**Reception welcome robot**

**Who and why**
- Distributors who equip hotels and restaurants want a life-size hostess figure that greets guests at the door, speaks, shows pictures and leads the way along a short route.
- They load their own pictures and do their own repairs on site.
- It carries nothing and needs no gestures.

**Volume**
- 150 a year.

**Size and mass**
- 1.35 to 1.75 m tall, within 600 x 600 mm in plan.
- Turns on the spot inside a 0.9 m circle.
- At most 40 kg, so that two people can lift it into a van.

**Duty**
- Indoors, on hard floors.
- At least 0.5 m/s, up and down 1:12 access ramps, over mat edges of 8 mm.
- Follows magnetic tape that customers lay on the floor.
- Runs 10 hours on 12 V. Recharges in the 14 hours left, from the distributors' 12 V, 2 A charger with a three-pole XLR plug. It must not drive while plugged in.
- Picture at least 150 mm across the diagonal, its centre 1.0 to 1.3 m above the floor.

**Safety**
- Emergency stop to ISO 13850, 0.6 to 1.7 m above the floor, which works even if the software hangs.
- Stays up when pushed at shoulder height with a fifth of its weight.
- Stops before a downward stair, driving forward or back.

**Service**
- One person changes the battery with hand tools, without taking the figure apart.

**Maker**
- A general equipment builder with machining, sheet metal, welding, plastics, printing, painting and electronics assembly, and the usual suppliers of castings, mouldings, forgings, springs, drives and controls.

# The design

**What the lobby asks of a tall figure**

The hard requirement is the push. The pieces add up to about 34 kg, or 333 N, over the 30 kg that I set as the nominal figure. A fifth of that is 67 N. At a shoulder 1,150 mm up it makes 77 N m, so each wheel line would have to stand 231 mm from the centre of mass. The ramp, the mat edge and the turning circle pull the other way.

**One rigid figure**

Moving arms would need motors, bearings and guarded gaps high up, where mass hurts most, and nobody asks for gestures. So arms and clasped hands are relief on the trunk. A turning head is left out too: the base turns the whole figure.

The shell is a front and a back half, parted at the sides. Injection moulds over 1.2 m long don't suit 150 a year, and hand-laid glass fibre takes long hours for each half. I form 6 mm ABS sheet to a nominal 4 mm wall. Forming needs one direction of pull. The flanks get 3° of draft, the forearms run back into the skirt at 10°, and hollows are filled to an 8 mm radius.

**Stance inside the skirt**

Two driven wheels steer by speed difference. They stand 250 mm apart, 114 mm ahead of the figure's middle. One castor behind them would give three points that never rock, but its tipping line passes only 73 mm from the centre of mass, and a push of 21 N square to it would lift a wheel. Two castors, 220 mm apart, bring that to about 35 N while they trail.

Four wheels on a rigid frame do rock. The centre of mass lies 116 mm behind the axle, ahead of both diagonals between tyres and castors. So an uneven floor lifts a castor and never a driven tyre, and I need no springs.

Levers of 231 mm fore and aft would put the castors' contacts 462 mm behind the axle. They alone would sweep 924 mm, which breaks the turning circle. An axle in the middle with castors at both ends would turn tighter, but needs sprung drives to keep its grip on a mat edge. I keep the simple base for now, and it falls short.

The base plate is 7.94 mm steel, because weight belongs at the floor; aluminium would weigh a third. Its rim stands 12 mm above the floor. When the figure tips forward, the rim touches after about 6° (12 mm over some 112 mm) and widens the stance.

**Wheels, torque and grip**

The ramp pulls with 333 × sin 4.8° = 28 N, or 1.0 N m on each 150 mm wheel, and about 1.3 with rolling resistance. The gear motors give 3 N m rated and 6.3 peak. At 79 rpm the wheels run at 0.62 m/s.

The mat edge is harder. A 75 mm castor meets 8 mm at 38°. With about 140 N on the pair once the tyres are up, that takes 110 N, or 4.1 N m a wheel, and a grip near 0.6. The output shaft is rated for 400 N radial. A tyre bears 105 N standing, and 333 N if the whole figure tips onto it.

Each drive is 132 mm long behind its mounting face, and the faces are only 190 mm apart. So one motor leans 35° forward and the other 35° back, and the cans pass with 19 mm between them. One folded steel cradle holds both and lifts out with the wheels.

**Stairs, tape and people**

Seven photoelectric sensors, tilted 30°, look at the floor within the hem. The front pair sees a point 107 mm ahead of the tyres' contact. At the worst angle I estimate 83 mm of warning against 64 mm to stop from 0.6 m/s. Backing is held to 0.3 m/s. The tape sensor hangs 15 mm above the floor in a notch of the base plate. Two ultrasonic rangers and a radar watch ahead, and one ranger watches behind.

**Holding the shell to the chassis**

A 25 x 25 x 1.5 mm steel mast rises to the collar. If it alone took 67 N at the shoulder, the stress at its foot would be 67 × 1,125 / 974 = 77 MPa, against 235 at yield. Below, three anchors in the skirt drop over studs on folded brackets, and funnels guide them. Two knurled nuts, reached through the service opening, hold the shell down. The head slides over a spigot in the collar and takes three M3 screws. A scarf hides them, and the 4 mm gap that absorbs scatter between mast and shell.

**Screen, power and stop**

A 7 inch panel lights 154 x 86 mm. It leans back 25°, towards a standing reader.

The battery is a 12 V, 20 Ah lead-acid block. A lithium pack would be lighter, but here 6 kg near the floor is useful. Its 240 Wh allows at most a mean of 24 W over 10 hours. Screen, player and sensors take about 6 W, which leaves the rest for eyes, speech and driving.

One stop button sits on the back at 700 mm. There it takes about 60 N before a wheel lifts; at 1,055 mm a level push of 37 N would do it. A guest in front would have to reach round the figure for it, so a second one sits on the heart at 980 mm, above the hands and the microphone, on a flat round formed in the shell. There it takes 333 × 198 / 980 = 67 N before a wheel lifts while the castors trail, and 47 N when they are swung forward after backing. The two contacts are in series. They feed the motor relay's coil and also gate the motor bridges, so no software is involved.

**Making 150 a year**

Steel brackets are laser cut and folded, which needs no tools of their own. Each keeps one thickness and an inner bend radius equal to it. The screen case, ears, spigot and eye bracket are printed in ABS: they are small and can't be made from sheet. Flat ABS ribs and anchors are routed, as ABS melts and gives off toxic fumes under a laser. The six pillars are turned bar. Motors, wheels, castors, sensors, switchgear and sound are bought.

**Leads, assembly and service**

Four cables climb the mast, to eyes, screen, microphone and stop buttons. In-line plugs sit behind two panels, and clips keep leads off tyres and castors. The leads to the front stop button run inside the shell, and a clip on the right seam rib holds them clear of the mast when the shell is lowered.

The base is built and tested first, with its wheels raised. The shell halves are fitted out, closed on dowels and lowered over the mast. Head, scarf and panels follow. The battery, 181 x 77 x 167 mm, leaves through a 200 x 230 mm opening once the panel is off, the leads are unscrewed and two thumb screws are out.

**Check against the brief**

- Height: met, 1,547 mm within 1,350 to 1,750.
- Plan: met, 508 x 516 of 600 x 600 mm.
- Turning circle: met, about 780 of 900 mm.
- Mass: met, about 34 of 40 kg by estimate. Handholds for two people aren't in the model yet and have to be worked out.
- Speed: met forward on the level, 0.62 m/s against 0.5.
- Ramp: torque met, 1.3 of 3 N m. The base plate's rim clears the foot of a 1:12 ramp by only about 3 mm, which is to be tested on real ramps. Holding on the ramp is missed: there is no holding brake, and when switched off the robot can be rolled by hand, so it must be parked on the level. A stop or a dead battery on the ramp could still let it roll into people, so each gear motor needs a spring-applied brake that gives about 2 N m at the wheel without current, as 1.0 N m would only balance the ramp and not stop a rolling figure. A drive already needs 182 of the 190 mm between the cradle's cheeks to go in, so the brake needs a wider cradle, which has to be worked out with the wider stance below. Keeping it released will cost some run time, which has to be worked out too.
- Mat edge: torque met, 4.1 of 6.3 N m. Grip is to be tested on customers' floors, and the tape should cross edges nearly square.
- Tape following: to be tested.
- Run time: to be tested, as it depends on how much it drives.
- Recharge: met on paper with the main switch off, 10 hours at 2 A plus about two to finish, of 14. The XLR socket's third pole tells the controller to block driving; whether the distributors' plug connects that pole has to be asked.
- Picture: met, 176 mm diagonal, centred near 1,135 mm. Distributors load their own by memory card or USB at the case's edge.
- Speech: to be tested in a lobby, as the loudspeaker faces backward.
- Stop: height met, 700 mm on the back and 980 mm in front; the function is to be tested, and the circuit's performance level worked out.
- Shoulder push: missed. A wheel lifts at 333 × 116 / 1,150 = 34 N from behind, and at about 30 N from the side if the far castor is swung inward. The rim then holds a slow push of about 55 N, not 67. Past that it falls, perhaps onto a guest, so the figure must be about 100 mm shorter, which cuts the lever it needs from 231 to 211 mm, and wheels, rim and skirt must move outward within the 600 mm until it withstands a fifth of its weight. It must still pass the ramp, the mat edge and the turning circle. The model below has neither this nor the brakes and the contact strip in this list yet, and all three hold up its release.
- Stairs: to be tested; the margin is 19 mm at the worst angle. From the full 0.62 m/s the stop can take 68 mm, which leaves 15 mm.
- People in its path: missed, as it relies on sensors alone and there is no bumper. A contact strip round the hem, standing out past the skirt's widest part yet within the 600 mm, must open the stop buttons' circuit. The robot takes 64 mm to stop from 0.6 m/s, and the plan leaves (600 - 516) / 2 = 42 mm at each end, or less once the skirt moves outward. So the strip's depth, the skirt and the speed near people have to be worked out together; how hard it still strikes a leg has to be tested.
- Battery change: met on paper, as 181 x 167 mm passes 200 x 230 mm and hex keys do. Lifting out the 6 kg alone is to be tried.
- Repairs on site: not shown for the drives. To reach them, the shell lifts 1,250 mm over the mast, its top to about 2.5 m; how distributors do that indoors has to be worked out.

design.py (build123d, millimetres) builds the pieces and their assembly, and ends with product, the parts list, where each made piece names the folder of its shop programs. Its other words: bodies: what moves as one, the first standing still; joins: how the copies of a body hold; joints: a tree, each at 0 in the pose drawn; holds_by: the pair that keeps a setting, or hand, or load; rolls: how it runs on the floor; cables: drawn only; order: each copy with the way it comes from, and how far; show: about six seconds of the product at work; along: threaded on before the wire is fixed; in_place: wound, tied or threaded where it sits; yearly: how many are made in a year; spec: the ratings, loads, sizes and flows of such a product; drives: what moves each axis. Part 1 of 3:

FILE: design.py
"""Hostess-shaped welcome robot: a rigid figure with lit eyes, chest screen and waist microphone, on a two-wheel base that follows a floor tape."""

import cmath
import math
from bisect import bisect
from functools import cache
from itertools import accumulate

from build123d import *


# ---------------------------------------------------------------- the figure
FRONT, BACK = -1, 1
WALL = 4
SEAM = 0.09  # half the cement line between front and back
DRAFT = 3  # of the flanks on their raised tools
FLANK = 10  # the forearms run back into the skirt at this draft
HOLLOW_R = 8  # between arms and trunk
TOOL_PAST = 18  # forming tools stand this far past the trim line
SKIN_TOLERANCE = 0.02  # to which the body's halves are modelled; forming holds 0.5, and a finer skin is slow to mesh
HEM, COLLAR_TOP, NECK_R = 22, 1236, 57

# z, half width, depth in front, depth behind, fullness in front and behind (2 is an ellipse)
TRUNK = [
    (0, 226, 226, 256, 2.25, 3), (HEM, 237, 236, 262, 2.25, 3), (70, 250, 246, 267, 2.2, 3), (160, 254, 249, 263, 2.2, 3),
    (210, 252, 247, 256, 2.2, 3), (267, 248, 243, 246, 2.2, 3), (450, 226, 217, 210, 2.15, 2.8), (600, 195, 181, 172, 2.15, 2.7), (730, 162, 146, 135, 2.15, 2.5),
    (820, 138, 124, 110, 2.2, 2.3), (885, 126, 108, 98, 2.4, 2.4), (930, 130, 114, 98, 2.4, 2.5), (1000, 141, 128, 102, 2.4, 2.6),
    (1050, 148, 127, 104, 2.5, 2.6), (1090, 152, 118, 103, 2.7, 2.7), (1150, 157, 92, 92, 2.9, 2.8), (1180, 160, 72, 74, 2.8, 2.8),
    (1196, 150, 61, 63, 2.4, 2.4), (1203, 116, 59, 60, 2.1, 2.1), (1211, 72, 58, 58, 2.1, 2.1), (1220, NECK_R, NECK_R, NECK_R, 2.1, 2.1),
    (1270, NECK_R, NECK_R, NECK_R, 2.1, 2.1)]
# z, x of the arm's middle, half width, crest in front, crest behind; from the wrists up to the shoulders
ARM = [
    (612, 0, 10, 160, 0), (634, 12, 38, 190, 0), (660, 34, 50, 193, 0), (700, 66, 55, 177, 10), (745, 100, 56, 154, 22),
    (800, 136, 56, 112, 30), (852, 168, 55, 70, 42), (910, 173, 53, 56, 50), (1020, 175, 52, 56, 56), (1110, 180, 55, 58, 58),
    (1158, 175, 52, 53, 53), (1181, 163, 44, 38, 38), (1193, 136, 32, 14, 14)]
STATIONS = [(0, 12), (110, 24), (220, 13), (560, 13), (600, 7), (1060, 8), (1130, 9), (1180, 5), (1197, 1.6), (1209, 1.8), (1222, 3), (1270, 8)]  # z, step to the next section

# Flat seats: side, z, depth, lean, half width, half height
SCREEN_SEAT = (FRONT, 1121, 97, 25, 110, 68)
MIC_SEAT = (FRONT, 805, 123, 14, 44, 48)
PANEL_SEAT = (BACK, 415, 196, 13, 148, 164)
STOP_SEAT = (BACK, 700, 140, 16, 56, 52)  # low enough that a slap on the button doesn't rock the figure
VENT_SEAT = (BACK, 1055, 82, 0, 110, 100)
HEART_PAD, PAD_CONE = (FRONT, 980, 138, 0), (39, 33, 30)  # flat round on the heart for the front stop button: its seat; radius at foot and top, and depth

# Relief, as outlines seen from the front (x, z) with their height and the width of their rounded edge
HEART = [(6, 1027), (24, 1054), (64, 1070), (100, 1054), (111, 1014), (90, 968), (46, 931), (8, 912)]
BELT = [(60, 889), (96, 891), (116, 896), (115, 876), (106, 856), (80, 855)]
SLEEVE = [(149, 1260), (153, 1075), (154, 1044), (182, 1044), (330, 1044), (330, 1260)]
HAND = [(-126, 680), (-120, 697), (-62, 742), (-46, 746), (-16, 718), (24, 687), (52, 662), (55, 632), (34, 604), (-4, 594), (-50, 605), (-90, 638)]
PALM = [(-112, 668), (-104, 704), (-56, 744), (10, 736), (36, 704), (52, 662), *HAND[7:]]  # the bulk under both
THUMB = [(-58, 734), (-50, 748), (-14, 741), (14, 733), (34, 708), (38, 680), (27, 670), (-22, 709)]
CUFF = [(-128, 682), (-120, 700), (-68, 742), (-54, 738), (-52, 722), (-108, 672)]
HEART_RISE, EDGE_RISE, PALM_RISE, CUFF_RISE = (8, 19), (5, 13), (48, 46), (3, 12)


def between(rows, z):
    """The sizes at height z, on smooth curves through the rows that never overshoot them."""
    k = min(max(bisect([r[0] for r in rows], z) - 1, 0), len(rows) - 2)
    rate = lambda i, c: (rows[i + 1][c] - rows[i][c]) / (rows[i + 1][0] - rows[i][0])

    def slope(i, c):
        p, q = rate(max(i - 1, 0), c), rate(min(i, len(rows) - 2), c)
        return 2 * p * q / (p + q) if p * q > 0 else 0

    h = rows[k + 1][0] - rows[k][0]
    t = min((z - rows[k][0]) / h, 1)
    return [(1 + 2 * t) * (1 - t) ** 2 * rows[k][c] + t * (1 - t) ** 2 * h * slope(k, c) + t * t * (3 - 2 * t) * rows[k + 1][c] + t * t * (t - 1) * h * slope(k + 1, c) for c in range(1, len(rows[0]))]


def tan(degrees):
    return math.tan(math.radians(degrees))


def eased(points):
    """Blends the corners of a run of points."""
    return [points[0], *((a + b * 2 + c) / 4 for a, b, c in zip(points, points[1:], points[2:])), points[-1]]


def finer(points):
    return eased([q for a, b in zip(points, points[1:]) for q in (a, (a + b) / 2)] + [points[-1]])


def both_ways(rows, how):
    return list(zip(*(how(column) for column in zip(*(how(row) for row in rows)))))


def trunk_at(z, side):
    """The trunk's half width at z, and its depth as a function of x."""
    half, *sizes = between(TRUNK, z)
    deep, full = sizes[side == BACK::2]
    return half, lambda x: deep * max(1 - (abs(x) / half) ** full, 0) ** (1 / full)


def figure_at(z, side):
    """The figure's half width at z, and its depth as a function of x: trunk and arms, less the flat seats."""
    half, trunk = trunk_at(z, side)
    edge, arm = half, lambda x: 0
    if ARM[0][0] < z < ARM[-1][0]:
        mid, wide, fore, aft = between(ARM, z)
        edge = max(half, mid + wide + max(fore - wide, 0) * tan(FLANK))
        crest, wide = (fore, wide) if side == FRONT else (aft, edge - mid if edge > half else wide)
        arm = lambda x: crest - min(crest, wide) * (1 - math.sqrt(max(1 - ((x - mid) / wide) ** 2, 0))) - max(abs(x - mid) - wide, 0) / tan(FLANK)
    seats = lambda x: [deep - (z - at) * tan(lean) + 0.7 * math.hypot(max(x - w, 0), max(abs(z - at) - h, 0)) for on, at, deep, lean, w, h in (SCREEN_SEAT, MIC_SEAT, PANEL_SEAT, STOP_SEAT, VENT_SEAT) if on == side]
    return edge, lambda x: max(min(trunk(x), *seats(abs(x))), arm(abs(x)), 0)


def filled(line):
    """The line (x, depth) with its hollows filled as by a rolling ball."""
    xs = [x for x, _ in line]
    reach = [[(k, math.sqrt(max(HOLLOW_R ** 2 - (xs[k] - x) ** 2, 0))) for k in range(bisect(xs, x - HOLLOW_R), bisect(xs, x + HOLLOW_R))] for x in xs]
    centres = [max(line[k][1] + h for k, h in near) for near in reach]
    return [(x, min(centres[k] - h for k, h in near) if x < xs[-1] - 3 * HOLLOW_R else deep) for (x, deep), near in zip(line, reach)]


def section_at(z, side, count=30):
    """Points round the front or back of the figure at z."""
    edge, depth = figure_at(z, side)
    line = filled([(x, depth(x)) for x in (edge * math.sin(math.pi * k / 600) for k in range(300))]) + [(edge, 0)]
    run, points = [0, *accumulate(math.dist(a, b) for a, b in zip(line, line[1:]))], []
    for k in range(count):
        i = bisect(run, s := run[-1] * k / count) - 1
        x, deep = (a + (b - a) * (s - run[i]) / (run[i + 1] - run[i]) for a, b in zip(line[i], line[i + 1]))
        points.append(Vector(x * (1 - tan(DRAFT) * deep / edge), side * deep, z))
    points.append(Vector(edge, 0, z))
    return [Vector(-p.X, p.Y, z) for p in points[:0:-1]] + points


@cache
def sections(side):
    """The figure's sections from hem to neck, blended, and carried on past the parting for the forming tool."""
    heights = [STATIONS[0][0]]
    while heights[-1] < COLLAR_TOP + 16:
        heights.append(heights[-1] + between(STATIONS, heights[-1])[0])
    rows = zip(*(eased(eased(column)) for column in zip(*(eased(section_at(z, side)) for z in heights))))
    past = lambda p, q: [p + Vector(math.copysign(k * tan(2 * DRAFT), p.X), -side * k, 0) for k in ((p - q).length, 15, 26)]
    return [[*past(r[0], r[1])[::-1], *r, *past(r[-1], r[-2])] for r in rows]


def lifted(rows, side, height):
    """The rows moved outward, square to their surface, by height(point)."""
    near = lambda run, k: (run[max(k - 1, 0)], run[min(k + 1, len(run) - 1)])
    out = []
    for i, row in enumerate(rows):
        below, above = near(rows, i)
        out.append([p - (near(row, j)[1] - near(row, j)[0]).cross(above[j] - below[j]).normalized() * (height(p) * side) for j, p in enumerate(row)])
    return out


def skin(rows, side, grow=0.0, floor=-32):
    """The loft through the rows, grown or shrunk all over, and closed by a floor at that depth from the parting."""
    first, *rows, last = lifted(rows, side, lambda p: grow)
    level = lambda end, row, how: [Vector(p.X, p.Y - side * max(floor, 0), sum(how(q.Z for q in r) for r in (end, row)) / 2) for p in end]
    run_in = lambda end, row: [[a + (b - a) * (k / 9) for a, b in zip(end, row)] for k in range(9)]  # keeps the loft's ends straight
    wires = []
    for points in [*run_in(level(first, rows[0], min), rows[0]), *rows, *run_in(level(last, rows[-1], max), rows[-1])[::-1]]:
        corners = [points[-1], *(Vector(p.X, side * floor, p.Z) for p in (points[-1], points[0])), points[0]]
        knots = [0] * 3 + list(range(len(points) - 2)) + [len(points) - 3] * 3
        wires.append(Wire([Edge.make_bspline(points, knots, 3), *(Edge.make_line(a, b) for a, b in zip(corners, corners[1:]))]))
    return Solid.make_loft(wires)


def rise(outline, high, edge, sunk=6, inset=0):
    """The height of a relief at a point: it climbs from the outline and rounds over within the edge's width."""
    ring = [complex(*p) for p in outline]
    for _ in range(2):
        ring = [q for a, b in zip(ring, ring[1:] + ring[:1]) for q in (a * 0.75 + b * 0.25, a * 0.25 + b * 0.75)]
    sides = list(zip(ring, ring[1:] + ring[:1]))

    def height(p):
        q = complex(p.X, p.Z)
        within = abs(sum(cmath.phase((b - q) / (a - q + 1e-9)) for a, b in sides)) > math.pi
        far = min(abs(q - a - (b - a) * min(max(((q - a) / (b - a)).real, 0), 1)) for a, b in sides)
        return max(high * (1 - max(1 - ((far if within else -far) - inset) / edge, 0) ** 2), -sunk)

    return height


def patch(side, outline):
    """The figure's rows under an outline, twice as fine."""
    xs, zs = zip(*outline)
    rows = [r for r in sections(side) if min(zs) - 24 < r[0].Z < min(max(zs) + 24, 1204)]
    span = [j for r in rows for j, p in enumerate(r) if min(xs) - 12 < p.X < max(xs) + 12]
    return both_ways([r[min(span):max(span) + 1] for r in rows], finer)


def raised(side, outline, high, edge):
    return lifted(patch(side, outline), side, rise(outline, high, edge))


def swollen(rows, outline, high, edge):
    """The rows drawn forward to a full form that lies on the trunk, blended at its foot."""
    height = rise(outline, high, edge, sunk=20, inset=10)
    blend = lambda short: max(short, min(max(short + 12, 0), 24) ** 2 / 48)
    return both_ways([[p - Vector(0, blend(trunk_at(p.Z, FRONT)[1](p.X) + height(p) + p.Y)) for p in row] for row in rows], lambda points: eased(eased(points)))


@cache
def sleeves(side):
    left = raised(side, SLEEVE, *EDGE_RISE)
    return left, [[Vector(-p.X, p.Y, p.Z) for p in r[::-1]] for r in left]


@cache
def ornaments():
    """Heart, belt, the hand with the cuff at its wrist, and the thumb."""
    both = lambda half: [(-x, z) for x, z in half[::-1]] + half
    hands = swollen(patch(FRONT, HAND), PALM, *PALM_RISE)
    hand, cuff = rise(HAND, *EDGE_RISE, sunk=7), rise(CUFF, *CUFF_RISE, sunk=0)
    return raised(FRONT, both(HEART), *HEART_RISE), raised(FRONT, both(BELT), *EDGE_RISE), lifted(hands, FRONT, lambda p: hand(p) + cuff(p)), lifted(hands, FRONT, rise(THUMB, *EDGE_RISE, sunk=8))


def slab(side, low, high, start=SEAM):
    """The room on one side of the parting, between two heights."""
    return Pos(0, side * (start + 200), (low + high) / 2) * Box(800, 400, high - low, mode=Mode.PRIVATE)


@cache
def trunk_skin(side, grow=0.0):
    return skin(sections(side), side, grow)


@cache
def figure(side, grow=0.0, start=SEAM, over=0):
    """One half of the figure as a solid: trunk and arms, with sleeves, heart, belt and hands in relief."""
    room = slab(side, HEM - over, COLLAR_TOP + over, start)
    with BuildPart() as half:
        add(trunk_skin(side, grow))
        for rows in sleeves(side):
            add(skin(rows, side, grow) & slab(side, 0, COLLAR_TOP, -TOOL_PAST - 4))
        add(room, mode=Mode.INTERSECT)
        for k, rows in enumerate(ornaments() if side == FRONT else ()):
            add(skin(rows, side, grow, floor=8 + 2 * k))
        if side == FRONT:  # the flat round under the stop button
            foot, top, deep = PAD_CONE
            with Locations(ON_HEART.offset(grow)):
                Cone(foot + grow, top + grow, deep, align=DOWN)
    return half.part


def body_room(side):
    """The inside of a body half, carried on past hem, collar and parting: the shape of its forming tool."""
    return figure(side, -WALL, -TOOL_PAST, 12)


def to_tolerance(part):
    """The same solid, with SKIN_TOLERANCE on its lofted faces."""
    for face in part.faces().filter_by(GeomType.BSPLINE):
        for shape in (face, *face.edges(), *face.vertices()):
            shared = shape.wrapped.TShape()
            shared.Tolerance(max(shared.Tolerance(), SKIN_TOLERANCE))
    return part


def seat(side, z, deep, lean, *_):
    """The plane of a flat seat: z points out of the figure, y up along it."""
    return Plane((0, side * deep, z), x_dir=(-side, 0, 0), z_dir=(0, side, tan(lean)))


def on_skin(side, grow, start, way):
    """Where a line from inside the figure meets its skin, and the way out there."""
    return max(trunk_skin(side, grow).faces().sort_by(SortBy.AREA)[-1].find_intersection_points(Axis(start, way)), key=lambda hit: hit[0].dot(Vector(way)))


def grid(dx, dy, x=0, y=0):
    return [(x + i * dx / 2, y + j * dy / 2) for j in (-1, 1) for i in (-1, 1)]


UP = (Align.CENTER, Align.CENTER, Align.MIN)
DOWN = (Align.CENTER, Align.CENTER, Align.MAX)
CLEAR = {3: 3.4, 4: 4.5, 5: 5.5, 10: 10.5}  # clearance holes, ISO 273
GLUE = 0.06  # cement line behind ribs and anchors

# ---------------------------------------------------------------- body shell
ON_CHEST, ON_BELLY, ON_BACK, ON_HIPS, ON_BLADES = seat(*SCREEN_SEAT), seat(*MIC_SEAT), seat(*PANEL_SEAT), seat(*STOP_SEAT), seat(*VENT_SEAT)
ON_HEART = seat(*HEART_PAD)
SCREEN_SCREWS, SCREEN_LEAD, SCREEN_LEAD_D = [(-50, -30), (50, -30)], (0, 8), 20  # the lead's plug passes this hole
MIC_SCREWS, MIC_LEAD, MIC_LEAD_D = [(0, 18), (0, -18)], (-8, -57), 8
RANGER_X, RANGER_Z, RANGER_HOLE = 140, 267, 14.5
REAR_RANGER_Z, STOP_HOLE = 160, 22.5  # the button's hole is that of IEC 60947-5-1
HATCHES, HATCH_R = [(ON_BACK, (200, 230)), (ON_BLADES, (148, 130))], 12  # the battery passes the lower one, a hand the upper one
PANEL_SCREWS, VENT_PANEL_SCREWS, INSERT_HOLE = grid(216, 140), grid(120, 148), 5
HATCH_SCREWS = [(ON_BACK, PANEL_SCREWS), (ON_BLADES, VENT_PANEL_SCREWS)]
RIB_T, RIB_W, RIB_FROM, RIB_TO, RIB_PINS = 6, 18, 55, 1165, (160, 620, 1000)
DOWEL_D, DOWEL_L, DOWEL_HOLE, DOWEL_IN_WALL, DOWEL_IN_ANCHOR = 3, 10, 3.1, 1.8, 8.4
ANCHORS = [(0, -216, -90), (207, 96, 10), (-207, 96, 170)]  # x and y of each stud, and the way to the wall
ANCHOR_Z, ANCHOR_T, ANCHOR_IN, ANCHOR_W, ANCHOR_PINS, ANCHOR_HOLE, ANCHOR_FUNNEL = 155, 10, -14, 100, (-25, 25), 7, 18


def skin_plane(side, x, z):
    """The plane that touches the skirt at x and z; z points out of the figure."""
    at, way = on_skin(side, 0.0, (x, 0, z), (0, side, 0))
    return Plane(at, z_dir=way if way.Y * side > 0 else -way)


@cache
def ranger_seats():
    """Left, right and rear."""
    return [skin_plane(FRONT, RANGER_X, RANGER_Z), skin_plane(FRONT, -RANGER_X, RANGER_Z), skin_plane(BACK, 0, REAR_RANGER_Z)]


def anchor_plane(spot):
    x, y, turn = spot
    return Plane(Location((x, y, ANCHOR_Z), (0, 0, turn)))


@cache
def on_wall(spot, y):
    """The point of the skirt's inside that lies y to the side of an anchor's middle, as a plane whose z points inward."""
    plane = anchor_plane(spot)
    return Plane(on_skin(FRONT if spot[1] < 0 else BACK, -WALL, plane.from_local_coords((ANCHOR_IN, y, ANCHOR_T / 2)), plane.x_dir)[0], z_dir=-plane.x_dir)


def anchor_pins(side=None):
    return [on_wall(spot, y) for spot in ANCHORS if side is None or spot[1] * side > 0 for y in ANCHOR_PINS]


def pin_holes(side):
    """Blind holes in the skirt's inside, which place the anchors."""
    return [plane * Cylinder(DOWEL_HOLE / 2, 2 * DOWEL_IN_WALL, mode=Mode.PRIVATE) for plane in anchor_pins(side)]


def front_holes():
    """Plane and diameter of each hole in the front."""
    on = lambda plane, spots, d: [(plane.shift_origin(plane.from_local_coords(p)), d) for p in spots]
    return [*on(ON_CHEST, SCREEN_SCREWS, CLEAR[3]), *on(ON_CHEST, [SCREEN_LEAD], SCREEN_LEAD_D), *on(ON_BELLY, MIC_SCREWS, CLEAR[3]), *on(ON_BELLY, [MIC_LEAD], MIC_LEAD_D), *((p, RANGER_HOLE) for p in ranger_seats()[:2]), (ON_HEART, STOP_HOLE)]


def make_body_front():
    outside, room, holes, pins = figure(FRONT), body_room(FRONT), front_holes(), pin_holes(FRONT)
    with BuildPart() as front:
        add(outside)
        add(room, mode=Mode.SUBTRACT)
        add([*pins, *(plane * Cylinder(d / 2, 6 * WALL, mode=Mode.PRIVATE) for plane, d in holes)], mode=Mode.SUBTRACT)
    return to_tolerance(front.part)


def hatch_outline(plane, size):
    with BuildSketch() as hatch:
        with Locations((0, plane.origin.Z)):
            RectangleRounded(*size, HATCH_R)
    return hatch.sketch


def back_holes():
    """Plane and diameter of each hole in the back."""
    return [*((plane.shift_origin(plane.from_local_coords(p)), INSERT_HOLE) for plane, spots in HATCH_SCREWS for p in spots), (ranger_seats()[2], RANGER_HOLE), (ON_HIPS, STOP_HOLE)]


def make_body_back():
    outside, room, holes, pins, hatches = figure(BACK), body_room(BACK), back_holes(), pin_holes(BACK), [hatch_outline(*hatch) for hatch in HATCHES]
    with BuildPart() as back:
        add(outside)
        add(room, mode=Mode.SUBTRACT)
        with BuildSketch(Plane.XZ):  # service openings
            add(hatches)
        extrude(amount=-300, mode=Mode.SUBTRACT)
        add([*pins, *(plane * Cylinder(d / 2, 6 * WALL, mode=Mode.PRIVATE) for plane, d in holes)], mode=Mode.SUBTRACT)
    return to_tolerance(back.part)


@cache
def seam_line():
    """The inside of the wall, one rib's thickness from the seam, as (x, z)."""
    def reach(side):
        for row in lifted(sections(side), side, lambda p: -WALL - GLUE):
            row = finer(finer(finer(row[-10:])))
            a, b = next((a, b) for a, b in zip(row[::-1], row[-2::-1]) if side * b.Y > RIB_T + SEAM)
            yield a + (b - a) * ((side * (RIB_T + SEAM) - a.Y) / (b.Y - a.Y))

    return [(min(f.X, b.X), f.Z if f.X < b.X else b.Z) for f, b in zip(reach(FRONT), reach(BACK)) if RIB_FROM < f.Z < RIB_TO]


def rib_pins():
    return [(round(x - RIB_W / 2), round(z)) for x, z in (min(seam_line(), key=lambda p: abs(p[1] - high)) for high in RIB_PINS)]


def make_seam_rib():
    """A flange from hem to shoulder, cemented into a half flush with its rim; two meet at each seam, on three dowels."""
    edge = seam_line()
    inner = [(x - RIB_W, z) for x, z in edge]
    with BuildPart() as rib:
        with BuildSketch():
            with BuildLine():
                Spline(*edge)
                Spline(*inner[:-3:4], inner[-1])
                Line(edge[0], inner[0])
                Line(edge[-1], inner[-1])
            make_face()
            with Locations(*rib_pins()):
                Circle(DOWEL_HOLE / 2, mode=Mode.SUBTRACT)
        extrude(amount=RIB_T, dir=(0, 0, 1))
    return rib.part


def anchor(spot):
    """Dowelled and cemented into the skirt at its widest; x points outward, and the funnel underneath finds the bracket's stud."""
    wall = lambda y: anchor_plane(spot).to_local_coords(on_wall(spot, y).origin).X
    rim = [(round(wall(y) - 2 * GLUE, 2), y) for y in (k * ANCHOR_W / 4 for k in range(-2, 3))]
    pins = [Plane((wall(y), y, ANCHOR_T / 2), z_dir=(1, 0, 0)) for y in ANCHOR_PINS]
    with BuildPart() as block:
        with BuildSketch() as plan:
            with BuildLine():
                Spline(*rim)
                Polyline(rim[-1], (rim[-1][0] - 10, rim[-1][1]), (ANCHOR_IN, ANCHOR_W / 4), (ANCHOR_IN, -ANCHOR_W / 4), (rim[0][0] - 10, rim[0][1]), rim[0])
            make_face()
            fillet(plan.vertices().group_by(Axis.X)[0], 6)
        extrude(amount=ANCHOR_T, dir=(0, 0, 1))
        with Locations(Rot(180, 0, 0)):
            CounterSinkHole(ANCHOR_HOLE / 2, ANCHOR_FUNNEL / 2, ANCHOR_T, 90)
        with Locations(*pins):
            Hole(DOWEL_HOLE / 2, DOWEL_IN_ANCHOR)
    return block.part


def make_shell_anchor():
    return anchor(ANCHORS[0])


def make_left_anchor():
    return anchor(ANCHORS[1])


def make_right_anchor():
    left = make_left_anchor()
    with BuildPart() as block:
        add(left)
        mirror(about=Plane.XZ, mode=Mode.REPLACE)
    return block.part


# ---------------------------------------------------------------- head
HEAD_WALL, HEAD_DRAFT = 2.5, 3  # each half is turned about an axis this far past the parting, for draft
HEAD_LOW, HEAD_TOP, HEAD_NECK = COLLAR_TOP + 4, 1547, 57.5  # the gap under the scarf takes up the scatter of mast and shell
HEAD = [(HEAD_NECK, 1262), (62, 1276), (76, 1289), (108, 1325), (124, 1352), (134, 1412), (126, 1468), (107, 1503), (80, 1526), (42, 1542), (0, HEAD_TOP)]  # radius, z
EYE_X, EYE_Z, EYE_D = 68, 1409, 26
EYE_H, EYE_WALL, EYE_FACE, EYE_BEVEL = 14, 3, 4, 2
VISOR_T, VISOR_IN, VISOR_LAP, VISOR_END = 2, HEAD_WALL + 0.1, 10, 26
WINDOW = [(0, 1472), (104, 1468), (122, 1448), (123, 1409), (120, 1372), (100, 1349), (0, 1344)]  # half of the visor's window: x, z
EAR_Y, EAR_Z, EAR_D, EAR_RIM, EAR_TIP = 12, 1410, 116, 131, 143
NECK_SCREW_Z, NECK_SCREW_TURNS, NECK_SINK = 1251, (-90, 60, 120), 6.8  # under the scarf
HEAD_RIB_LOW = 1300
BRACKET_SCREWS, EYE_SCREWS, EYE_BOARD, EYE_BOARD_Y = [(30, 13), (-30, -13)], grid(96, 20), (166, 34), 76
BOARD_T, BOARD_R, PILOT = 1.6, 3, 2.3  # the pilot hole of a 2.9 tapping screw


def head_line(grow, low):
    """The head's profile in radius and height, grown or shrunk all over."""
    curve = Edge.make_spline([Vector(*p) for p in HEAD], [Vector(0, 1), Vector(-1, 0)], scale=False)
    points = [curve @ (k / 60) + (curve % (k / 60)).cross(Vector(0, 0, 1)) * grow for k in range(61)]
    return Wire([Edge.make_line((HEAD_NECK + grow, low), points[0]), Edge.make_spline(points, [Vector(0, 1), Vector(-1, 0)], scale=False)])


@cache
def head_form(side, grow=0.0, low=HEAD_LOW):
    """The solid of which that half of the head is a part."""
    line = head_line(grow, low)
    with BuildPart() as form:
        with BuildSketch(Plane((0, -side * HEAD_DRAFT, 0), x_dir=(1, 0, 0), z_dir=(0, -1, 0))):
            with BuildLine():
                add(line)
                Polyline((HEAD_NECK + grow, low), (0, low), (0, HEAD_TOP + grow))
            make_face()
        revolve(axis=Axis((0, -side * HEAD_DRAFT, 0), (0, 0, side)), revolution_arc=180)
    return form.part


def neck_screw_seats(side=None):
    """On the neck's outside, z pointing outward."""
    ways = [Vector(1, 0, 0).rotate(Axis.Z, turn) for turn in NECK_SCREW_TURNS]
    return [Plane(Vector(0, -math.copysign(HEAD_DRAFT, w.Y), NECK_SCREW_Z) + w * HEAD_NECK, x_dir=(-w.Y, w.X, 0.6), z_dir=w) for w in ways if side is None or w.Y * side > 0]


def window_outline():
    top, corner, upper, side, lower, foot, bottom = WINDOW
    flip = lambda p: (-p[0], p[1])
    with BuildSketch() as window:
        with BuildLine():
            ThreePointArc(flip(corner), top, corner)
            ThreePointArc(flip(foot), bottom, foot)
            for way in (lambda p: p, flip):
                ThreePointArc(way(upper), way(side), way(lower))
                RadiusArc(way(corner), way(upper), math.copysign(22, way(side)[0]))
                RadiusArc(way(lower), way(foot), math.copysign(28, way(side)[0]))
        make_face()
    return window.sketch


def head_half(side):
    outside, room, window = head_form(side), head_form(side, -HEAD_WALL, HEAD_LOW - 12), window_outline()
    with BuildPart() as half:
        add(outside)
        add(slab(side, HEAD_LOW - 1, HEAD_TOP + 1), mode=Mode.INTERSECT)
        add(room, mode=Mode.SUBTRACT)
        if side == FRONT:
            with BuildSketch(Plane.XZ):
                add(window)
            extrude(amount=150, mode=Mode.SUBTRACT)
        for plane in neck_screw_seats(side):
            with Locations(plane.offset(1)):
                CounterSinkHole(CLEAR[3] / 2, NECK_SINK / 2 + 1, depth=2 * HEAD_WALL, counter_sink_angle=90)
    return half.part


def make_head_front():
    return head_half(FRONT)


def make_head_back():
    return head_half(BACK)


def make_visor():
    """Bonded behind the window, which it overlaps all round."""
    outside, room = head_form(FRONT, -VISOR_IN), head_form(FRONT, -VISOR_IN - VISOR_T, HEAD_LOW - 12)
    with BuildPart() as visor:
        add(outside)
        add(slab(FRONT, WINDOW[-1][1] - VISOR_LAP, WINDOW[0][1] + VISOR_LAP, VISOR_END), mode=Mode.INTERSECT)
        add(room, mode=Mode.SUBTRACT)
    return visor.part


def make_left_ear():
    """A low dome inside a ring; its axis is z, which points out of the head."""
    r, place = EAR_D / 2, ear_plane(1).location.inverse()
    head = [place * (head_form(side, 0.15) & slab(side, HEAD_LOW, HEAD_TOP, 0)) for side in (FRONT, BACK)]
    with BuildPart() as ear:
        with BuildSketch(Plane.XZ) as section:
            with BuildLine():
                Polyline((0, EAR_TIP), (0, EAR_RIM - 24), (r, EAR_RIM - 24), (r, EAR_RIM - 2), (r - 5, EAR_RIM - 2), (r - 5, EAR_RIM))
                ThreePointArc((r - 5, EAR_RIM), (r - 5.6, EAR_RIM + 2.2), (r - 7.5, EAR_RIM + 3.8))
                RadiusArc((r - 7.5, EAR_RIM + 3.8), (0, EAR_TIP), -160)
            make_face()
            fillet(section.vertices().group_by(Axis.X)[-1].sort_by(Axis.Y)[-1], 2)
        revolve(axis=Axis.Z)
        add(head, mode=Mode.SUBTRACT)
    return ear.part


def make_right_ear():
    left = make_left_ear()
    with BuildPart() as ear:
        add(left)
        mirror(about=Plane.YZ, mode=Mode.REPLACE)
    return ear.part


def ear_plane(way):
    return Plane((0, EAR_Y, EAR_Z), x_dir=(0, way, 0), z_dir=(way, 0, 0))


def make_head_rib():
    """A black plate across the head's seam; it carries the eyes and keeps the inside dark."""
    line = head_line(-HEAD_WALL - GLUE - 0.15, HEAD_LOW)
    with BuildPart() as rib:
        with BuildSketch():
            with BuildLine():
                add(line)
                Polyline(line @ 0, (0, HEAD_LOW), line @ 1)
            make_face()
            mirror(about=Plane.YZ)
            Rectangle(300, 2 * HEAD_RIB_LOW, mode=Mode.SUBTRACT)
            with Locations((0, HEAD_RIB_LOW)):
                Circle(20, mode=Mode.SUBTRACT)  # way for the lead
            with Locations(*[(x, EYE_Z + y) for x, y in BRACKET_SCREWS]):
                Circle(CLEAR[3] / 2, mode=Mode.SUBTRACT)
        extrude(amount=RIB_T, dir=(0, 0, 1))
    return rib.part


def make_eye_bracket():
    """Four posts on a foot, tied by a web; it is screwed on from behind and comes out through the neck."""
    high, (x, y) = EYE_BOARD_Y - RIB_T / 2, EYE_SCREWS[-1]
    with BuildPart() as bracket:
        with BuildSketch():
            RectangleRounded(2 * x + 20, 2 * y + 20, 6)
        extrude(amount=4)
        with Locations(*BRACKET_SCREWS):
            Cylinder(4.5, 7, align=UP)
            Cylinder(2, 7, align=UP, mode=Mode.SUBTRACT)  # M3 heat-set insert
        with BuildSketch():
            Rectangle(2 * x, 2.4)
            with GridLocations(2 * x, 0, 2, 1):
                Rectangle(2.4, 2 * y)
        extrude(amount=high - 6)
        with Locations(*EYE_SCREWS):
            Cylinder(4, high, align=UP)
        with Locations(*[(*p, high) for p in EYE_SCREWS]):
            CounterSinkHole(PILOT / 2, 1.6, depth=10, counter_sink_angle=90)
    return bracket.part


def board(size, holes):
    with BuildPart() as bare:
        with BuildSketch():
            RectangleRounded(*size, BOARD_R)
            with Locations(*holes):
                Circle(1.6, mode=Mode.SUBTRACT)
        extrude(amount=BOARD_T)
    return bare.part


def make_eye_board():
    return board(EYE_BOARD, EYE_SCREWS)


def make_eye_lens():
    """An opal cup over each lamp."""
    with BuildPart() as lens:
        Cylinder(EYE_D / 2, EYE_H, align=UP)
        chamfer(lens.edges().group_by(Axis.Z)[-1], EYE_BEVEL)
        Cylinder(EYE_D / 2 - EYE_WALL, EYE_H - EYE_FACE, align=UP, mode=Mode.SUBTRACT)
    return lens.part


SPIGOT_LOW, SPIGOT_FLOOR, SPIGOT_TOP, SPIGOT_R, SPIGOT_WALL = 1214, 6, 1262, NECK_R - WALL - 0.7, 4
SPIGOT_SCREWS, SPIGOT_LEAD, SPIGOT_LEAD_D, SPIGOT_PLAY = [(-28, 0), (28, 0)], (0, 32), 12, 0.3


def make_neck_spigot():
    """Bonded in the collar with gap-filling adhesive and screwed to the mast; the head bears on two shallow flanks."""
    with BuildPart() as spigot:
        with Locations((0, 0, SPIGOT_LOW)):
            Cylinder(SPIGOT_R, SPIGOT_TOP - SPIGOT_LOW, align=UP)
        chamfer(spigot.edges().filter_by(GeomType.CIRCLE), 1.5)
        with BuildSketch(Plane.XY.offset(COLLAR_TOP)):
            Circle(SPIGOT_R + 5)
            with BuildSketch(mode=Mode.PRIVATE) as socket:
                with Locations((0, HEAD_DRAFT)):
                    Circle(HEAD_NECK - HEAD_WALL - SPIGOT_PLAY)
                with Locations((0, -HEAD_DRAFT)):
                    Circle(HEAD_NECK - HEAD_WALL - SPIGOT_PLAY, mode=Mode.INTERSECT)
            add(socket.sketch, mode=Mode.SUBTRACT)
        extrude(amount=SPIGOT_TOP - COLLAR_TOP, mode=Mode.SUBTRACT)
        with BuildSketch(Plane.XY.offset(SPIGOT_LOW + SPIGOT_FLOOR)):
            Circle(SPIGOT_R - SPIGOT_WALL)
            with Locations(*[(p.origin.X - 9 * p.z_dir.X, p.origin.Y - 9 * p.z_dir.Y) for p in neck_screw_seats()]):
                Circle(7, mode=Mode.SUBTRACT)  # ribs for the inserts
        extrude(amount=SPIGOT_TOP, mode=Mode.SUBTRACT)
        with Locations(*[(*p, SPIGOT_LOW) for p in SPIGOT_SCREWS]):
            Cylinder(CLEAR[5] / 2, SPIGOT_FLOOR, align=UP, mode=Mode.SUBTRACT)
        with Locations((*SPIGOT_LEAD, SPIGOT_LOW)):
            Cylinder(SPIGOT_LEAD_D / 2, SPIGOT_FLOOR, align=UP, mode=Mode.SUBTRACT)
        for plane in neck_screw_seats():
            with Locations(plane):
                Cylinder(2, 10, align=DOWN, mode=Mode.SUBTRACT)  # M3 heat-set insert
    return spigot.part


def make_neck_grommet():
    """Closes the spigot's floor round the eyes' lead, which keeps battery gas out of the head."""
    d, top = SPIGOT_LEAD_D, SPIGOT_FLOOR
    return round_part([(LOOM_D, -2), (d + 1, -2), (d + 3, 0), (d, 0), (d, top), (d + 4, top), (d + 4, top + 2), (LOOM_D, top + 2)])


SCARF = [(1184, 46, 63, 50), (1196, 60, 68, 58), (1208, 68, 67, 63), (1219, 66, 63, 62), (1230, 63, 64, 63), (1242, 62, 60, 60), (1254, 61, 61, 60), (1264, 60, 58, 58)]  # z, half width, front, back
KNOT_Z = 1238


def make_scarf():
    """Wound round the neck, with a bib in front and a knot behind; its folds are one smooth solid."""
    rings = [[*f[3:-3:2], *b[-6:4:-2]] for f, b in zip(*(lifted(sections(side), side, lambda p: 0.3) for side in (FRONT, BACK))) if SCARF[0][0] - 8 < f[0].Z < COLLAR_TOP + 10]
    rings = [[Vector(p.X, p.Y, max(q.Z for q in ring)) for p in ring] for ring in rings]
    shoulders = Solid.make_loft([Wire(Edge.make_spline(ring, periodic=True, parameters=list(range(len(ring) + 1)))) for ring in rings], ruled=True)
    with BuildPart() as scarf:
        for z, half, front, back in SCARF:
            with BuildSketch(Plane.XY.offset(z)):
                with Locations((0, (back - front) / 2)):
                    Ellipse(half, (back + front) / 2)
        loft()
        with Locations((0, NECK_R + 10, KNOT_Z)):  # knot and bow
            Sphere(11, rotation=(0, 90, 0))
        for way in (1, -1):
            with Locations(Plane((way * 4, NECK_R + 12, KNOT_Z), z_dir=(way, 0.15, -0.35))):
                Cone(3, 10, 34, align=UP)
        add(shoulders.split(Plane.XY.offset(COLLAR_TOP + 0.3), Keep.BOTTOM), mode=Mode.SUBTRACT)
        for z, grow in ((COLLAR_TOP, -2), (HEAD_LOW, 0.5)):  # the cloth draws into the gap under the head
            with BuildSketch(Plane.XY.offset(z)):
                Ellipse(HEAD_NECK + grow, HEAD_NECK - HEAD_DRAFT + grow)
            extrude(amount=40, mode=Mode.SUBTRACT)
    return scarf.part


# ---------------------------------------------------------------- chest screen, on ON_CHEST
CASE_W, CASE_H, CASE_R, CASE_SPLIT, CASE_T, CASE_WALL = 204, 128, 5, 12, 20, 2.4
VIEW_W, VIEW_H, VIEW_UP = 157, 88, 6
LCD_W, LCD_H, LCD_T = 165, 100, 3.5  # 7 inch panel, 154 x 86 lit
LCD_Y, LCD_ROOM, TAPE_T, PAD_T, PAD_ROOM = VIEW_UP - 2, 1.4, 1, 1.5, 1.1  # it lies between foam tape and squeezed pads
LCD_Z, LCD_POSTS = CASE_T - CASE_WALL - TAPE_T - LCD_T, grid(150, 84, 0, LCD_Y)
CASE_SCREWS, PLAYER_HOLES, PLAYER, PLAYER_X, PLAYER_Z = grid(180, 70), [(-28, -17), (10, 17)], (64, 42), 61, 6.4
PLAYER_SCREWS = [(PLAYER_X + x, y) for x, y in PLAYER_HOLES]
PORTS = [(-9, 15, 2, 0.6), (10, 9, 3.2, 2.4)]  # memory card and USB-C at the case's edge: y, width, height, room all round, which takes the 12.35 x 6.5 grip of a USB-C plug
CASE_SEAT = 8.4  # under the heads of the bezel's screws
REMOTE_AT, REMOTE_SLOT, REMOTE_DEEP = (0, -53), (11, 4), 7


def make_screen_back():
    slope = CASE_SPLIT - 2
    with BuildPart() as back:
        for z, less in ((0, 2 * slope), (slope, 0), (CASE_SPLIT, 0)):
            with BuildSketch(Plane.XY.offset(z)):
                RectangleRounded(CASE_W - less, CASE_H - less, CASE_R)
        loft(ruled=True)
        for z, less in ((CASE_WALL, 2 * slope + 2), (CASE_SPLIT, 2 * CASE_WALL + 2)):
            with BuildSketch(Plane.XY.offset(z)):
                RectangleRounded(CASE_W - less, CASE_H - less, CASE_R - 1)
        loft(mode=Mode.SUBTRACT)
        with Locations(*CASE_SCREWS):  # pillars for the bezel's screws
            Cylinder(5, CASE_SPLIT, align=UP)
        with Locations(*LCD_POSTS):  # posts behind the panel
            Cylinder(3, LCD_Z - PAD_ROOM, align=UP)
        with Locations(*SCREEN_SCREWS):
            Cylinder(4.5, 7, align=UP)
            Cylinder(2, 7, align=UP, mode=Mode.SUBTRACT)  # M3 heat-set insert
        with Locations(*PLAYER_SCREWS):
            Cylinder(3, PLAYER_Z, align=UP)
        with Locations(*[(*p, PLAYER_Z) for p in PLAYER_SCREWS]):
            Hole(0.9, 5.6)
        with Locations(*[Location(p, (180, 0, 0)) for p in CASE_SCREWS]):
            CounterBoreHole(1.6, 3.2, CASE_SEAT, CASE_SPLIT)
        with Locations(SCREEN_LEAD):
            Cylinder(SCREEN_LEAD_D / 2, 2 * CASE_WALL, align=UP, mode=Mode.SUBTRACT)
        for y, wide, _, room in PORTS:
            with Locations((CASE_W / 2, y, PLAYER_Z + BOARD_T - room)):
                Box(2 * slope, wide + 2 * room, CASE_SPLIT, align=UP, mode=Mode.SUBTRACT)
    return back.part


def make_screen_bezel():
    under = CASE_T - CASE_WALL
    with BuildPart() as bezel:
        with BuildSketch(Plane.XY.offset(CASE_SPLIT)):
            RectangleRounded(CASE_W, CASE_H, CASE_R)
        extrude(amount=CASE_T - CASE_SPLIT)
        chamfer(bezel.edges().group_by(Axis.Z)[-1], 1.2)
        with BuildSketch(Plane.XY.offset(CASE_SPLIT)):
            RectangleRounded(CASE_W - 2 * CASE_WALL, CASE_H - 2 * CASE_WALL, CASE_R - CASE_WALL)
            with Locations(*CASE_SCREWS):
                Circle(4, mode=Mode.SUBTRACT)
        extrude(amount=under - CASE_SPLIT, mode=Mode.SUBTRACT)
        with BuildSketch(Plane.XY.offset(under)):  # frame that locates the panel
            with Locations((0, LCD_Y)):
                Rectangle(LCD_W + 10, LCD_H + 6.4)
                Rectangle(LCD_W + 2 * LCD_ROOM, LCD_H + 2 * LCD_ROOM, mode=Mode.SUBTRACT)
        extrude(amount=-4)
        with BuildSketch(Plane.XY.offset(under)):
            with Locations((0, VIEW_UP)):
                Rectangle(VIEW_W, VIEW_H)
        extrude(amount=CASE_WALL, mode=Mode.SUBTRACT)
        chamfer(bezel.faces().sort_by(Axis.Z)[-1].inner_wires()[0].edges(), 1.4)
        with BuildSketch(Plane.XY.offset(CASE_SPLIT)):
            with Locations(REMOTE_AT):
                SlotOverall(*REMOTE_SLOT)
        extrude(amount=CASE_T, mode=Mode.SUBTRACT)
        with Locations(*[(*p, CASE_SPLIT) for p in CASE_SCREWS]):
            Cylinder(PILOT / 2, 6.5, align=UP, mode=Mode.SUBTRACT)
        y, wide, high, room = PORTS[1]
        with Locations((CASE_W / 2, y, PLAYER_Z + BOARD_T + high + room)):  # the USB plug's notch
            Box(3 * CASE_WALL, wide + 2 * room, CASE_SPLIT, align=DOWN, mode=Mode.SUBTRACT)
    return bezel.part


def make_display():
    with BuildPart() as panel:
        with Locations((0, LCD_Y, LCD_Z)):
            Box(LCD_W, LCD_H, LCD_T, align=UP)
    return panel.part


def make_display_tape():
    with BuildPart() as tape:
        with BuildSketch(Plane.XY.offset(LCD_Z + LCD_T)):
            with Locations((0, LCD_Y)):
                Rectangle(LCD_W, LCD_H)
            with Locations((0, VIEW_UP)):
                Rectangle(VIEW_W, VIEW_H, mode=Mode.SUBTRACT)
        extrude(amount=TAPE_T)
    return tape.part


def make_remote_eye():
    with BuildPart() as eye:
        with BuildSketch(Plane.XY.offset(CASE_T)):
            with Locations(REMOTE_AT):
                SlotOverall(REMOTE_SLOT[0] - 0.2, REMOTE_SLOT[1] - 0.2)
        extrude(amount=-REMOTE_DEEP)
    return eye.part


def module(size, holes, d, parts):
    """A bought circuit board with its larger parts: x, y, length, width, height."""
    with BuildPart() as unit:
        with BuildSketch():
            RectangleRounded(*size, 2)
            with Locations(*holes):
                Circle(d / 2, mode=Mode.SUBTRACT)
        extrude(amount=BOARD_T)
        for x, y, *box in parts:
            with Locations((x, y, BOARD_T)):
                Box(*box, align=UP)
    return unit.part


def make_media_player():
    """The lead's socket faces the hole in the case; the card and USB sockets overhang the far edge."""
    ports = [(PLAYER[0] / 2, y, 15, wide, high) for y, wide, high, _ in PORTS]
    return module(PLAYER, PLAYER_HOLES, 2.4, [(0, 0, 14, 14, 1.5), (3 - PLAYER[0] / 2, SCREEN_LEAD[1], 6, 12, 3.6), (0, -17, 28, 5, 2), *ports])


# ---------------------------------------------------------------- waist microphone, on ON_BELLY, and rangers
MIC_D, MIC_T, MIC_RING = 96, 20, (42, 45)


def make_microphone():
    with BuildPart() as mic:
        with BuildSketch(Plane.XZ) as section:
            Polygon((0, 0), (MIC_D / 2 - 16, 0), (MIC_D / 2, 6), (MIC_D / 2, MIC_T), (0, MIC_T), align=None)
            fillet(section.vertices().group_by(Axis.X)[-1], 2.5)
            with Locations((sum(MIC_RING) / 2, MIC_T)):
                Rectangle(MIC_RING[1] - MIC_RING[0], 6, mode=Mode.SUBTRACT)
        revolve(axis=Axis.Z)
        with Locations(*MIC_SCREWS):
            Cylinder(1.5, 7, align=UP, mode=Mode.SUBTRACT)
        with Locations(Plane((MIC_LEAD[0], 10 - MIC_D / 2, 12), z_dir=(0, -1, 0))):  # its plug, angled into the body
            Cylinder(3.5, 10 - MIC_D / 2 - MIC_LEAD[1], align=UP)
        with Locations((*MIC_LEAD, 16)):
            Cylinder(3.7, 14, align=DOWN)
    return mic.part


def make_microphone_ring():
    with BuildPart() as ring:
        with BuildSketch(Plane.XY.offset(MIC_T - 3)):
            Circle(MIC_RING[1])
            Circle(MIC_RING[0], mode=Mode.SUBTRACT)
        extrude(amount=3.4)
    return ring.part


RANGER_D = 22
RANGER_THREAD, RANGER_DEEP, RANGER_NUT = 14, 20, (19, 4)
NUT_LIFT = (0.29, 0.29, 0.09)  # each nut bridges the hollow of the skirt's inside by this much


def make_ranger():
    """A closed ultrasonic transducer on a threaded barrel; its nut takes any wall."""
    d = RANGER_THREAD
    return round_part([(0, 2.4), (14, 2.4), (14, 1.8), (15.2, 1.8), (15.2, 2.4), (18, 2.2), (RANGER_D, 0.8), (RANGER_D, 0), (d, 0), (d, 4.5 - RANGER_DEEP), (d - 1, 4 - RANGER_DEEP), (6, 4 - RANGER_DEEP), (6, -RANGER_DEEP), (0, -RANGER_DEEP)])


CLIP, CLIP_BORE, CLIP_WALL = (14, 14, 1.5), 7, 1
CLIP_LIFT, RIB_CLIP_Z, HATCH_CLIPS = CLIP[2] + CLIP_BORE / 2, 400, [(-30, 136, 90), (70, 136, -90), (111, -20, 0)]  # round the service opening: x, y, turn


def make_lead_clip():
    """Stuck on shell or chassis; it keeps leads, which run along y, clear of mast and wheels."""
    with BuildPart() as clip:
        with BuildSketch(Plane.XZ):
            with Locations((0, CLIP_LIFT)):
                Circle(CLIP_BORE / 2 + CLIP_WALL)
                Circle(CLIP_BORE / 2 - 0.1, mode=Mode.SUBTRACT)
                Rectangle(2, CLIP_BORE, align=(Align.CENTER, Align.MIN), mode=Mode.SUBTRACT)
        extrude(amount=3, both=True)
        Box(*CLIP, align=UP)
    return clip.part


BASE_T, PLATE_T, STEEL_T, THIN_T, ALU_T = 7.94, 4.76, 3.04, 1.52, 1.9  # stock sheet

# ---------------------------------------------------------------- swivel castor, as sold
CASTOR_D = 75  # wheel diameter
CASTOR_W = 25  # tread width
CASTOR_H = 100  # height from the floor to the head's top
CASTOR_OFF = 30  # axle's distance from the swivel axis
CASTOR_HEAD = 44  # swivel head diameter
CASTOR_CUP = 5  # height of the head's fixed cup
CASTOR_T = 2.5  # sheet thickness of the fork
CASTOR_KING = 12  # diameter of the king pin
CASTOR_STEM = 10  # stem diameter
CASTOR_STEM_L = 25  # stem length above the head
CASTOR_HUB = 29  # room between the fork's legs, the hub's length
CASTOR_AXLE = 8  # axle diameter


def make_castor_head():
    with BuildPart() as head:
        Cylinder(CASTOR_HEAD / 2, CASTOR_CUP, align=DOWN)
        fillet(head.edges().sort_by(Axis.Z)[-1], CASTOR_CUP * 0.5)
        Cylinder(CASTOR_KING / 2, CASTOR_CUP + CASTOR_T + 2.4, align=DOWN)
        with Locations((0, 0, -CASTOR_CUP - CASTOR_T - 0.4)):
            Cylinder(CASTOR_KING / 2 + 2.5, 2, align=DOWN)  # the king pin's riveted end, under the fork
        Cylinder(CASTOR_STEM / 2, CASTOR_STEM_L, align=UP)
        chamfer(head.edges().sort_by(Axis.Z)[-1], 1)
    return head.part


def make_castor_fork():
    top, axle = -CASTOR_CUP - 0.2, CASTOR_D / 2 - CASTOR_H
    with BuildPart() as fork:
        with BuildSketch(Plane.XY.offset(top)):
            Circle(CASTOR_HEAD / 2)
            Rectangle(CASTOR_HEAD * 0.7, CASTOR_HUB + 2 * CASTOR_T)
        extrude(amount=-CASTOR_T)
        for s in (-1, 1):  # the legs trail back to the axle
            with BuildSketch(Plane.XZ.offset(s * (CASTOR_HUB + CASTOR_T) / 2)):
                with Locations((0, top - CASTOR_T / 2)):
                    Rectangle(CASTOR_HEAD * 0.7, CASTOR_T)
                with Locations((CASTOR_OFF, axle)):
                    Circle(CASTOR_AXLE * 1.3)
                make_hull()
            extrude(amount=CASTOR_T / 2, both=True)
        with Locations(Location((CASTOR_OFF, 0, axle), (90, 0, 0))):
            Cylinder(CASTOR_AXLE * 0.85, CASTOR_HUB + 2 * CASTOR_T + CASTOR_AXLE * 0.8)  # axle heads
            Cylinder(CASTOR_AXLE * 0.85, CASTOR_HUB, mode=Mode.SUBTRACT)
            Cylinder(CASTOR_AXLE / 2, CASTOR_HUB)
        Cylinder(CASTOR_KING / 2 + 0.1, 2 * (CASTOR_CUP + CASTOR_T + 0.2), mode=Mode.SUBTRACT)
    return fork.part


def make_castor_wheel():
    with BuildPart() as wheel:
        with Locations(Location((CASTOR_OFF, 0, CASTOR_D / 2 - CASTOR_H), (90, 0, 0))):
            Cylinder(CASTOR_D / 2, CASTOR_W)
            fillet(wheel.edges().filter_by(GeomType.CIRCLE), CASTOR_W * 0.2)
            Cylinder(CASTOR_D * 0.37, CASTOR_W, mode=Mode.SUBTRACT)
            Cylinder(CASTOR_D * 0.37, CASTOR_W * 0.5)  # the wheel's web, set in from the tread
            Cylinder(CASTOR_AXLE * 1.15, CASTOR_HUB - 0.4)
            Cylinder(CASTOR_AXLE / 2 + 0.1, CASTOR_HUB, mode=Mode.SUBTRACT)
    return wheel.part


# ---------------------------------------------------------------- stop button, as sold
STOP_D = 22  # threaded body in the hole
STOP_COLLAR = 29.5  # collar diameter
STOP_COLLAR_H = 11  # collar height
STOP_HEAD = 40  # mushroom head diameter
STOP_HEAD_H = 19  # head height
STOP_RISE = 39  # head's top above the panel, without a key
STOP_TRAVEL = 5  # travel to the latch

STOP_KEY_D = 0  # lock barrel in the head, 0 for twist release
STOP_LEGEND, STOP_LEGEND_T = 60, 0.8  # yellow disc under the collar, ISO 13850
STOP_PANEL = 2  # panel thickness that the fixing ring is drawn for
STOP_MAX_PANEL = 5  # thickest panel
STOP_NUT = 29  # fixing ring diameter
STOP_NUT_H = 6  # fixing ring height
STOP_DEEP = 47  # depth behind the panel's front, without solder tabs
STOP_BLOCK_W = 10  # width of one contact block
STOP_BLOCK_L = 38  # length of the contact blocks
STOP_BLOCKS = 1  # contact blocks side by side
STOP_SCREW = 5.5  # head of a terminal screw, turned from behind (0: solder tabs)
STOP_TERM_W = 0  # solder tab's width (0: screw terminals)
STOP_TERM_T = 0  # solder tab's thickness
STOP_TERM_L = 0  # solder tab's length


def make_stop_body():
    with BuildPart() as body:
        Cylinder(STOP_COLLAR / 2, STOP_COLLAR_H, align=(Align.CENTER, Align.CENTER, Align.MIN))
        fillet(body.edges().group_by(Axis.Z)[-1], 1.2)
        Cylinder(STOP_D / 2, STOP_MAX_PANEL + STOP_NUT_H + 2, rotation=(180, 0, 0), align=(Align.CENTER, Align.CENTER, Align.MIN))
        with Locations((0, 0, STOP_COLLAR_H)):
            Cylinder(0.41 * STOP_D + 0.15, 2 * STOP_TRAVEL + 2, mode=Mode.SUBTRACT)  # the head's stem slides here
    return body.part


def make_stop_head():
    with BuildPart() as head:
        with Locations((0, 0, STOP_RISE - STOP_HEAD_H / 2)):
            Cylinder(STOP_HEAD / 2, STOP_HEAD_H)
        fillet(head.edges().group_by(Axis.Z)[-1], 0.5 * STOP_HEAD_H)
        fillet(head.edges().group_by(Axis.Z)[0], 1.5)
        with Locations((0, 0, STOP_COLLAR_H - 0.8)):
            Cylinder(0.41 * STOP_D, STOP_RISE - STOP_COLLAR_H - 2, align=(Align.CENTER, Align.CENTER, Align.MIN))
        if STOP_KEY_D:
            with Locations((0, 0, STOP_RISE - 1)):
                Cylinder(STOP_KEY_D / 2, 5, align=(Align.CENTER, Align.CENTER, Align.MIN))
            with Locations((0, 0, STOP_RISE + 4)):
                Box(2, 0.55 * STOP_KEY_D, 6, mode=Mode.SUBTRACT)  # keyway
        else:
            with BuildSketch(Plane.XY.offset(STOP_RISE)):  # arrows that show the way to turn
                for a in (0, 120, 240):
                    SlotArc(CenterArc((0, 0), 0.19 * STOP_HEAD, a, 60), 0.035 * STOP_HEAD)
                    with Locations(Location((0.19 * STOP_HEAD * math.cos(math.radians(a)), 0.19 * STOP_HEAD * math.sin(math.radians(a)), 0), (0, 0, a + 30))):
                        RegularPolygon(0.07 * STOP_HEAD, 3)
            extrude(amount=-0.7, mode=Mode.SUBTRACT)
    return head.part


def make_stop_nut():
    with BuildPart() as nut:
        with Locations((0, 0, -STOP_PANEL - STOP_NUT_H / 2)):
            Cylinder(STOP_NUT / 2, STOP_NUT_H)
            with PolarLocations(STOP_NUT / 2, 12):
                Cylinder(0.05 * STOP_NUT, STOP_NUT_H, mode=Mode.SUBTRACT)
            Cylinder(STOP_D / 2, STOP_NUT_H, mode=Mode.SUBTRACT)
    return nut.part


def make_stop_contacts():
    top = -STOP_MAX_PANEL - STOP_NUT_H - 2
    with BuildPart() as contacts:
        with Locations((0, 0, top - 3)):
            Box(STOP_COLLAR, STOP_COLLAR, 6)  # coupling on the body's end
        fillet(contacts.edges().filter_by(Axis.Z), 2)
        with Locations((0, 0, (top - 6 - STOP_DEEP) / 2)):
            with GridLocations(STOP_BLOCK_W, 0, STOP_BLOCKS, 1):
                Box(STOP_BLOCK_W - 0.3, STOP_BLOCK_L, STOP_DEEP + top - 6)
        if STOP_SCREW:
            with GridLocations(STOP_BLOCK_W, STOP_BLOCK_L, STOP_BLOCKS, 2):
                with Locations((0, 0, 8 - STOP_DEEP)):
                    Box(4.5, 12, 4.5, mode=Mode.SUBTRACT)  # the wire goes in at the block's end
            with GridLocations(STOP_BLOCK_W, STOP_BLOCK_L - 10, STOP_BLOCKS, 2):
                with Locations((0, 0, -STOP_DEEP)):
                    Cylinder(STOP_SCREW / 2 + 0.5, 6, mode=Mode.SUBTRACT)
                with Locations((0, 0, 2.2 - STOP_DEEP)):
                    Cylinder(STOP_SCREW / 2, 2.4)  # terminal screw, sunk
                with Locations((0, 0, 1 - STOP_DEEP)):
                    Box(STOP_SCREW, 1, 1.6, mode=Mode.SUBTRACT)
        else:
            with Locations((0, 0, -STOP_DEEP - STOP_TERM_L / 2)):
                with GridLocations(STOP_BLOCK_W, STOP_BLOCK_L - 1.6 * STOP_TERM_W, STOP_BLOCKS, 2):
                    Box(STOP_TERM_W, STOP_TERM_T, STOP_TERM_L)
    return contacts.part


# ---------------------------------------------------------------- main switch, as sold
SWITCH_HOLE = 23  # hole in the panel
SWITCH_BEZEL = 26  # bezel's diameter
SWITCH_LIP = 2.2  # bezel's height above the panel
SWITCH_PANEL_MIN = 0.8  # thinnest panel
SWITCH_PANEL_MAX = 2.5  # thickest panel
SWITCH_DEPTH = 17  # body behind the panel's front, without terminals
SWITCH_BALL = 19.2  # rocker's diameter
SWITCH_TIP = 10  # rocker's tilt to either side
SWITCH_TABS = [(0, -5.5), (0, 0), (0, 5.5)]  # terminals' places
SWITCH_TAB = 6.3  # terminals' width
SWITCH_TAB_T = 0.8  # terminals' thickness
SWITCH_TAB_L = 8  # terminals' length


def make_switch_body():
    r, down = SWITCH_HOLE / 2 - 0.15, (Align.CENTER, Align.CENTER, Align.MAX)
    with BuildPart() as body:
        Cylinder(SWITCH_BEZEL / 2, SWITCH_LIP, align=(Align.CENTER, Align.CENTER, Align.MIN))
        fillet(body.edges().group_by(Axis.Z)[-1], SWITCH_LIP / 2)
        Cylinder(r, SWITCH_DEPTH, align=down)
        with BuildSketch(Plane.XZ):
            for s in (-1, 1):
                with BuildLine():
                    Polyline((s * (r - 1), -SWITCH_PANEL_MIN), (s * r, -SWITCH_PANEL_MIN), (s * (r + 0.9), -SWITCH_PANEL_MAX - 0.5), (s * (r - 0.2), -SWITCH_DEPTH + 1), (s * (r - 1), -SWITCH_DEPTH + 1), close=True)
                make_face()
        extrude(amount=2.5, both=True)  # the sprung wings, slanted to bear on a thin or a thick panel
        Sphere(SWITCH_BALL / 2 + 0.2, mode=Mode.SUBTRACT)  # the seat that the rocker tips in
        with Locations(*[(x, y, 0.5 - SWITCH_DEPTH) for x, y in SWITCH_TABS]):
            Box(SWITCH_TAB, SWITCH_TAB_T, SWITCH_TAB_L + 0.5, align=down)
        with Locations(*[Location((x, y, 3 - SWITCH_DEPTH - SWITCH_TAB_L), (90, 0, 0)) for x, y in SWITCH_TABS]):
            Cylinder(SWITCH_TAB / 6, 2, mode=Mode.SUBTRACT)
    return body.part


def make_switch_rocker():
    r, up = SWITCH_BALL / 2, SWITCH_LIP - 0.2
    with BuildPart() as rocker:
        with Locations(Location((0, 0, 0), (SWITCH_TIP, 0, 0))):
            Sphere(r)  # a ball cut to a rocker, so that it tips in its seat without a gap
            with Locations((0, 0, -r / 2)):
                Box(2 * r, 2 * r, r, align=(Align.CENTER, Align.CENTER, Align.MAX), mode=Mode.SUBTRACT)
            for side, align in ((1, Align.MIN), (-1, Align.MAX)):
                with Locations(Location((0, 0, up), (side * SWITCH_TIP, 0, 0))):
                    Box(3 * r, 3 * r, 2 * r, align=(Align.CENTER, align, Align.MIN), mode=Mode.SUBTRACT)
            with Locations(Location((0, 0, up), (SWITCH_TIP, 0, 0))):
                with Locations((0, r / 2, 0)):
                    Box(r / 12, r / 3, 0.4, mode=Mode.SUBTRACT)  # I
            with Locations(Location((0, 0, up), (-SWITCH_TIP, 0, 0))):
                with Locations((0, -r / 2, 0)):
                    Torus(r / 6, r / 24, mode=Mode.SUBTRACT)  # O
    return rocker.part


# ---------------------------------------------------------------- charge socket, as sold
SOCKET_FLANGE = (26, 31, 2.5)  # XLR, D size, IEC 61076-2-103
SOCKET_HOLE = 24  # hole in the panel
SOCKET_SCREWS = [(-9.5, 12), (9.5, -12)]
SOCKET_LEN = 22  # body behind the panel's front
SOCKET_POLES = [(-4, 0), (4, 0), (0, -4)]  # plus, minus, drive lock
SOCKET_CUP = 5  # solder cups behind the body


def make_socket_body():
    """Female, so that its live contacts lie sunk in the insulator."""
    top = SOCKET_FLANGE[2]
    with BuildPart() as body:
        with BuildSketch():
            RectangleRounded(*SOCKET_FLANGE[:2], 3.5)
            with Locations(*SOCKET_SCREWS):
                Circle(1.6, mode=Mode.SUBTRACT)
        extrude(amount=top)
        Cylinder(SOCKET_HOLE / 2 - 0.2, SOCKET_LEN, align=DOWN)
        with BuildSketch(Plane.XY.offset(top)):  # room for the plug's shell and pins
            Circle(9.6)
            Circle(7.8, mode=Mode.SUBTRACT)
            with Locations(*SOCKET_POLES):
                Circle(1.3)
        extrude(amount=-17, mode=Mode.SUBTRACT)
        with Locations((0, 12.5, top)):  # latch
            Box(8, 3, 4, align=UP)
        with Locations(*[(*p, -SOCKET_LEN) for p in SOCKET_POLES]):
            Cylinder(1.4, SOCKET_CUP, align=DOWN)
    return body.part


# ---------------------------------------------------------------- loudspeaker, as sold
SPEAKER_W = 78  # frame's width, both ways
SPEAKER_DEEP = 34  # depth behind the flange
SPEAKER_CUT = 73  # cut-out
SPEAKER_PITCH = 63  # between the screw holes, both ways
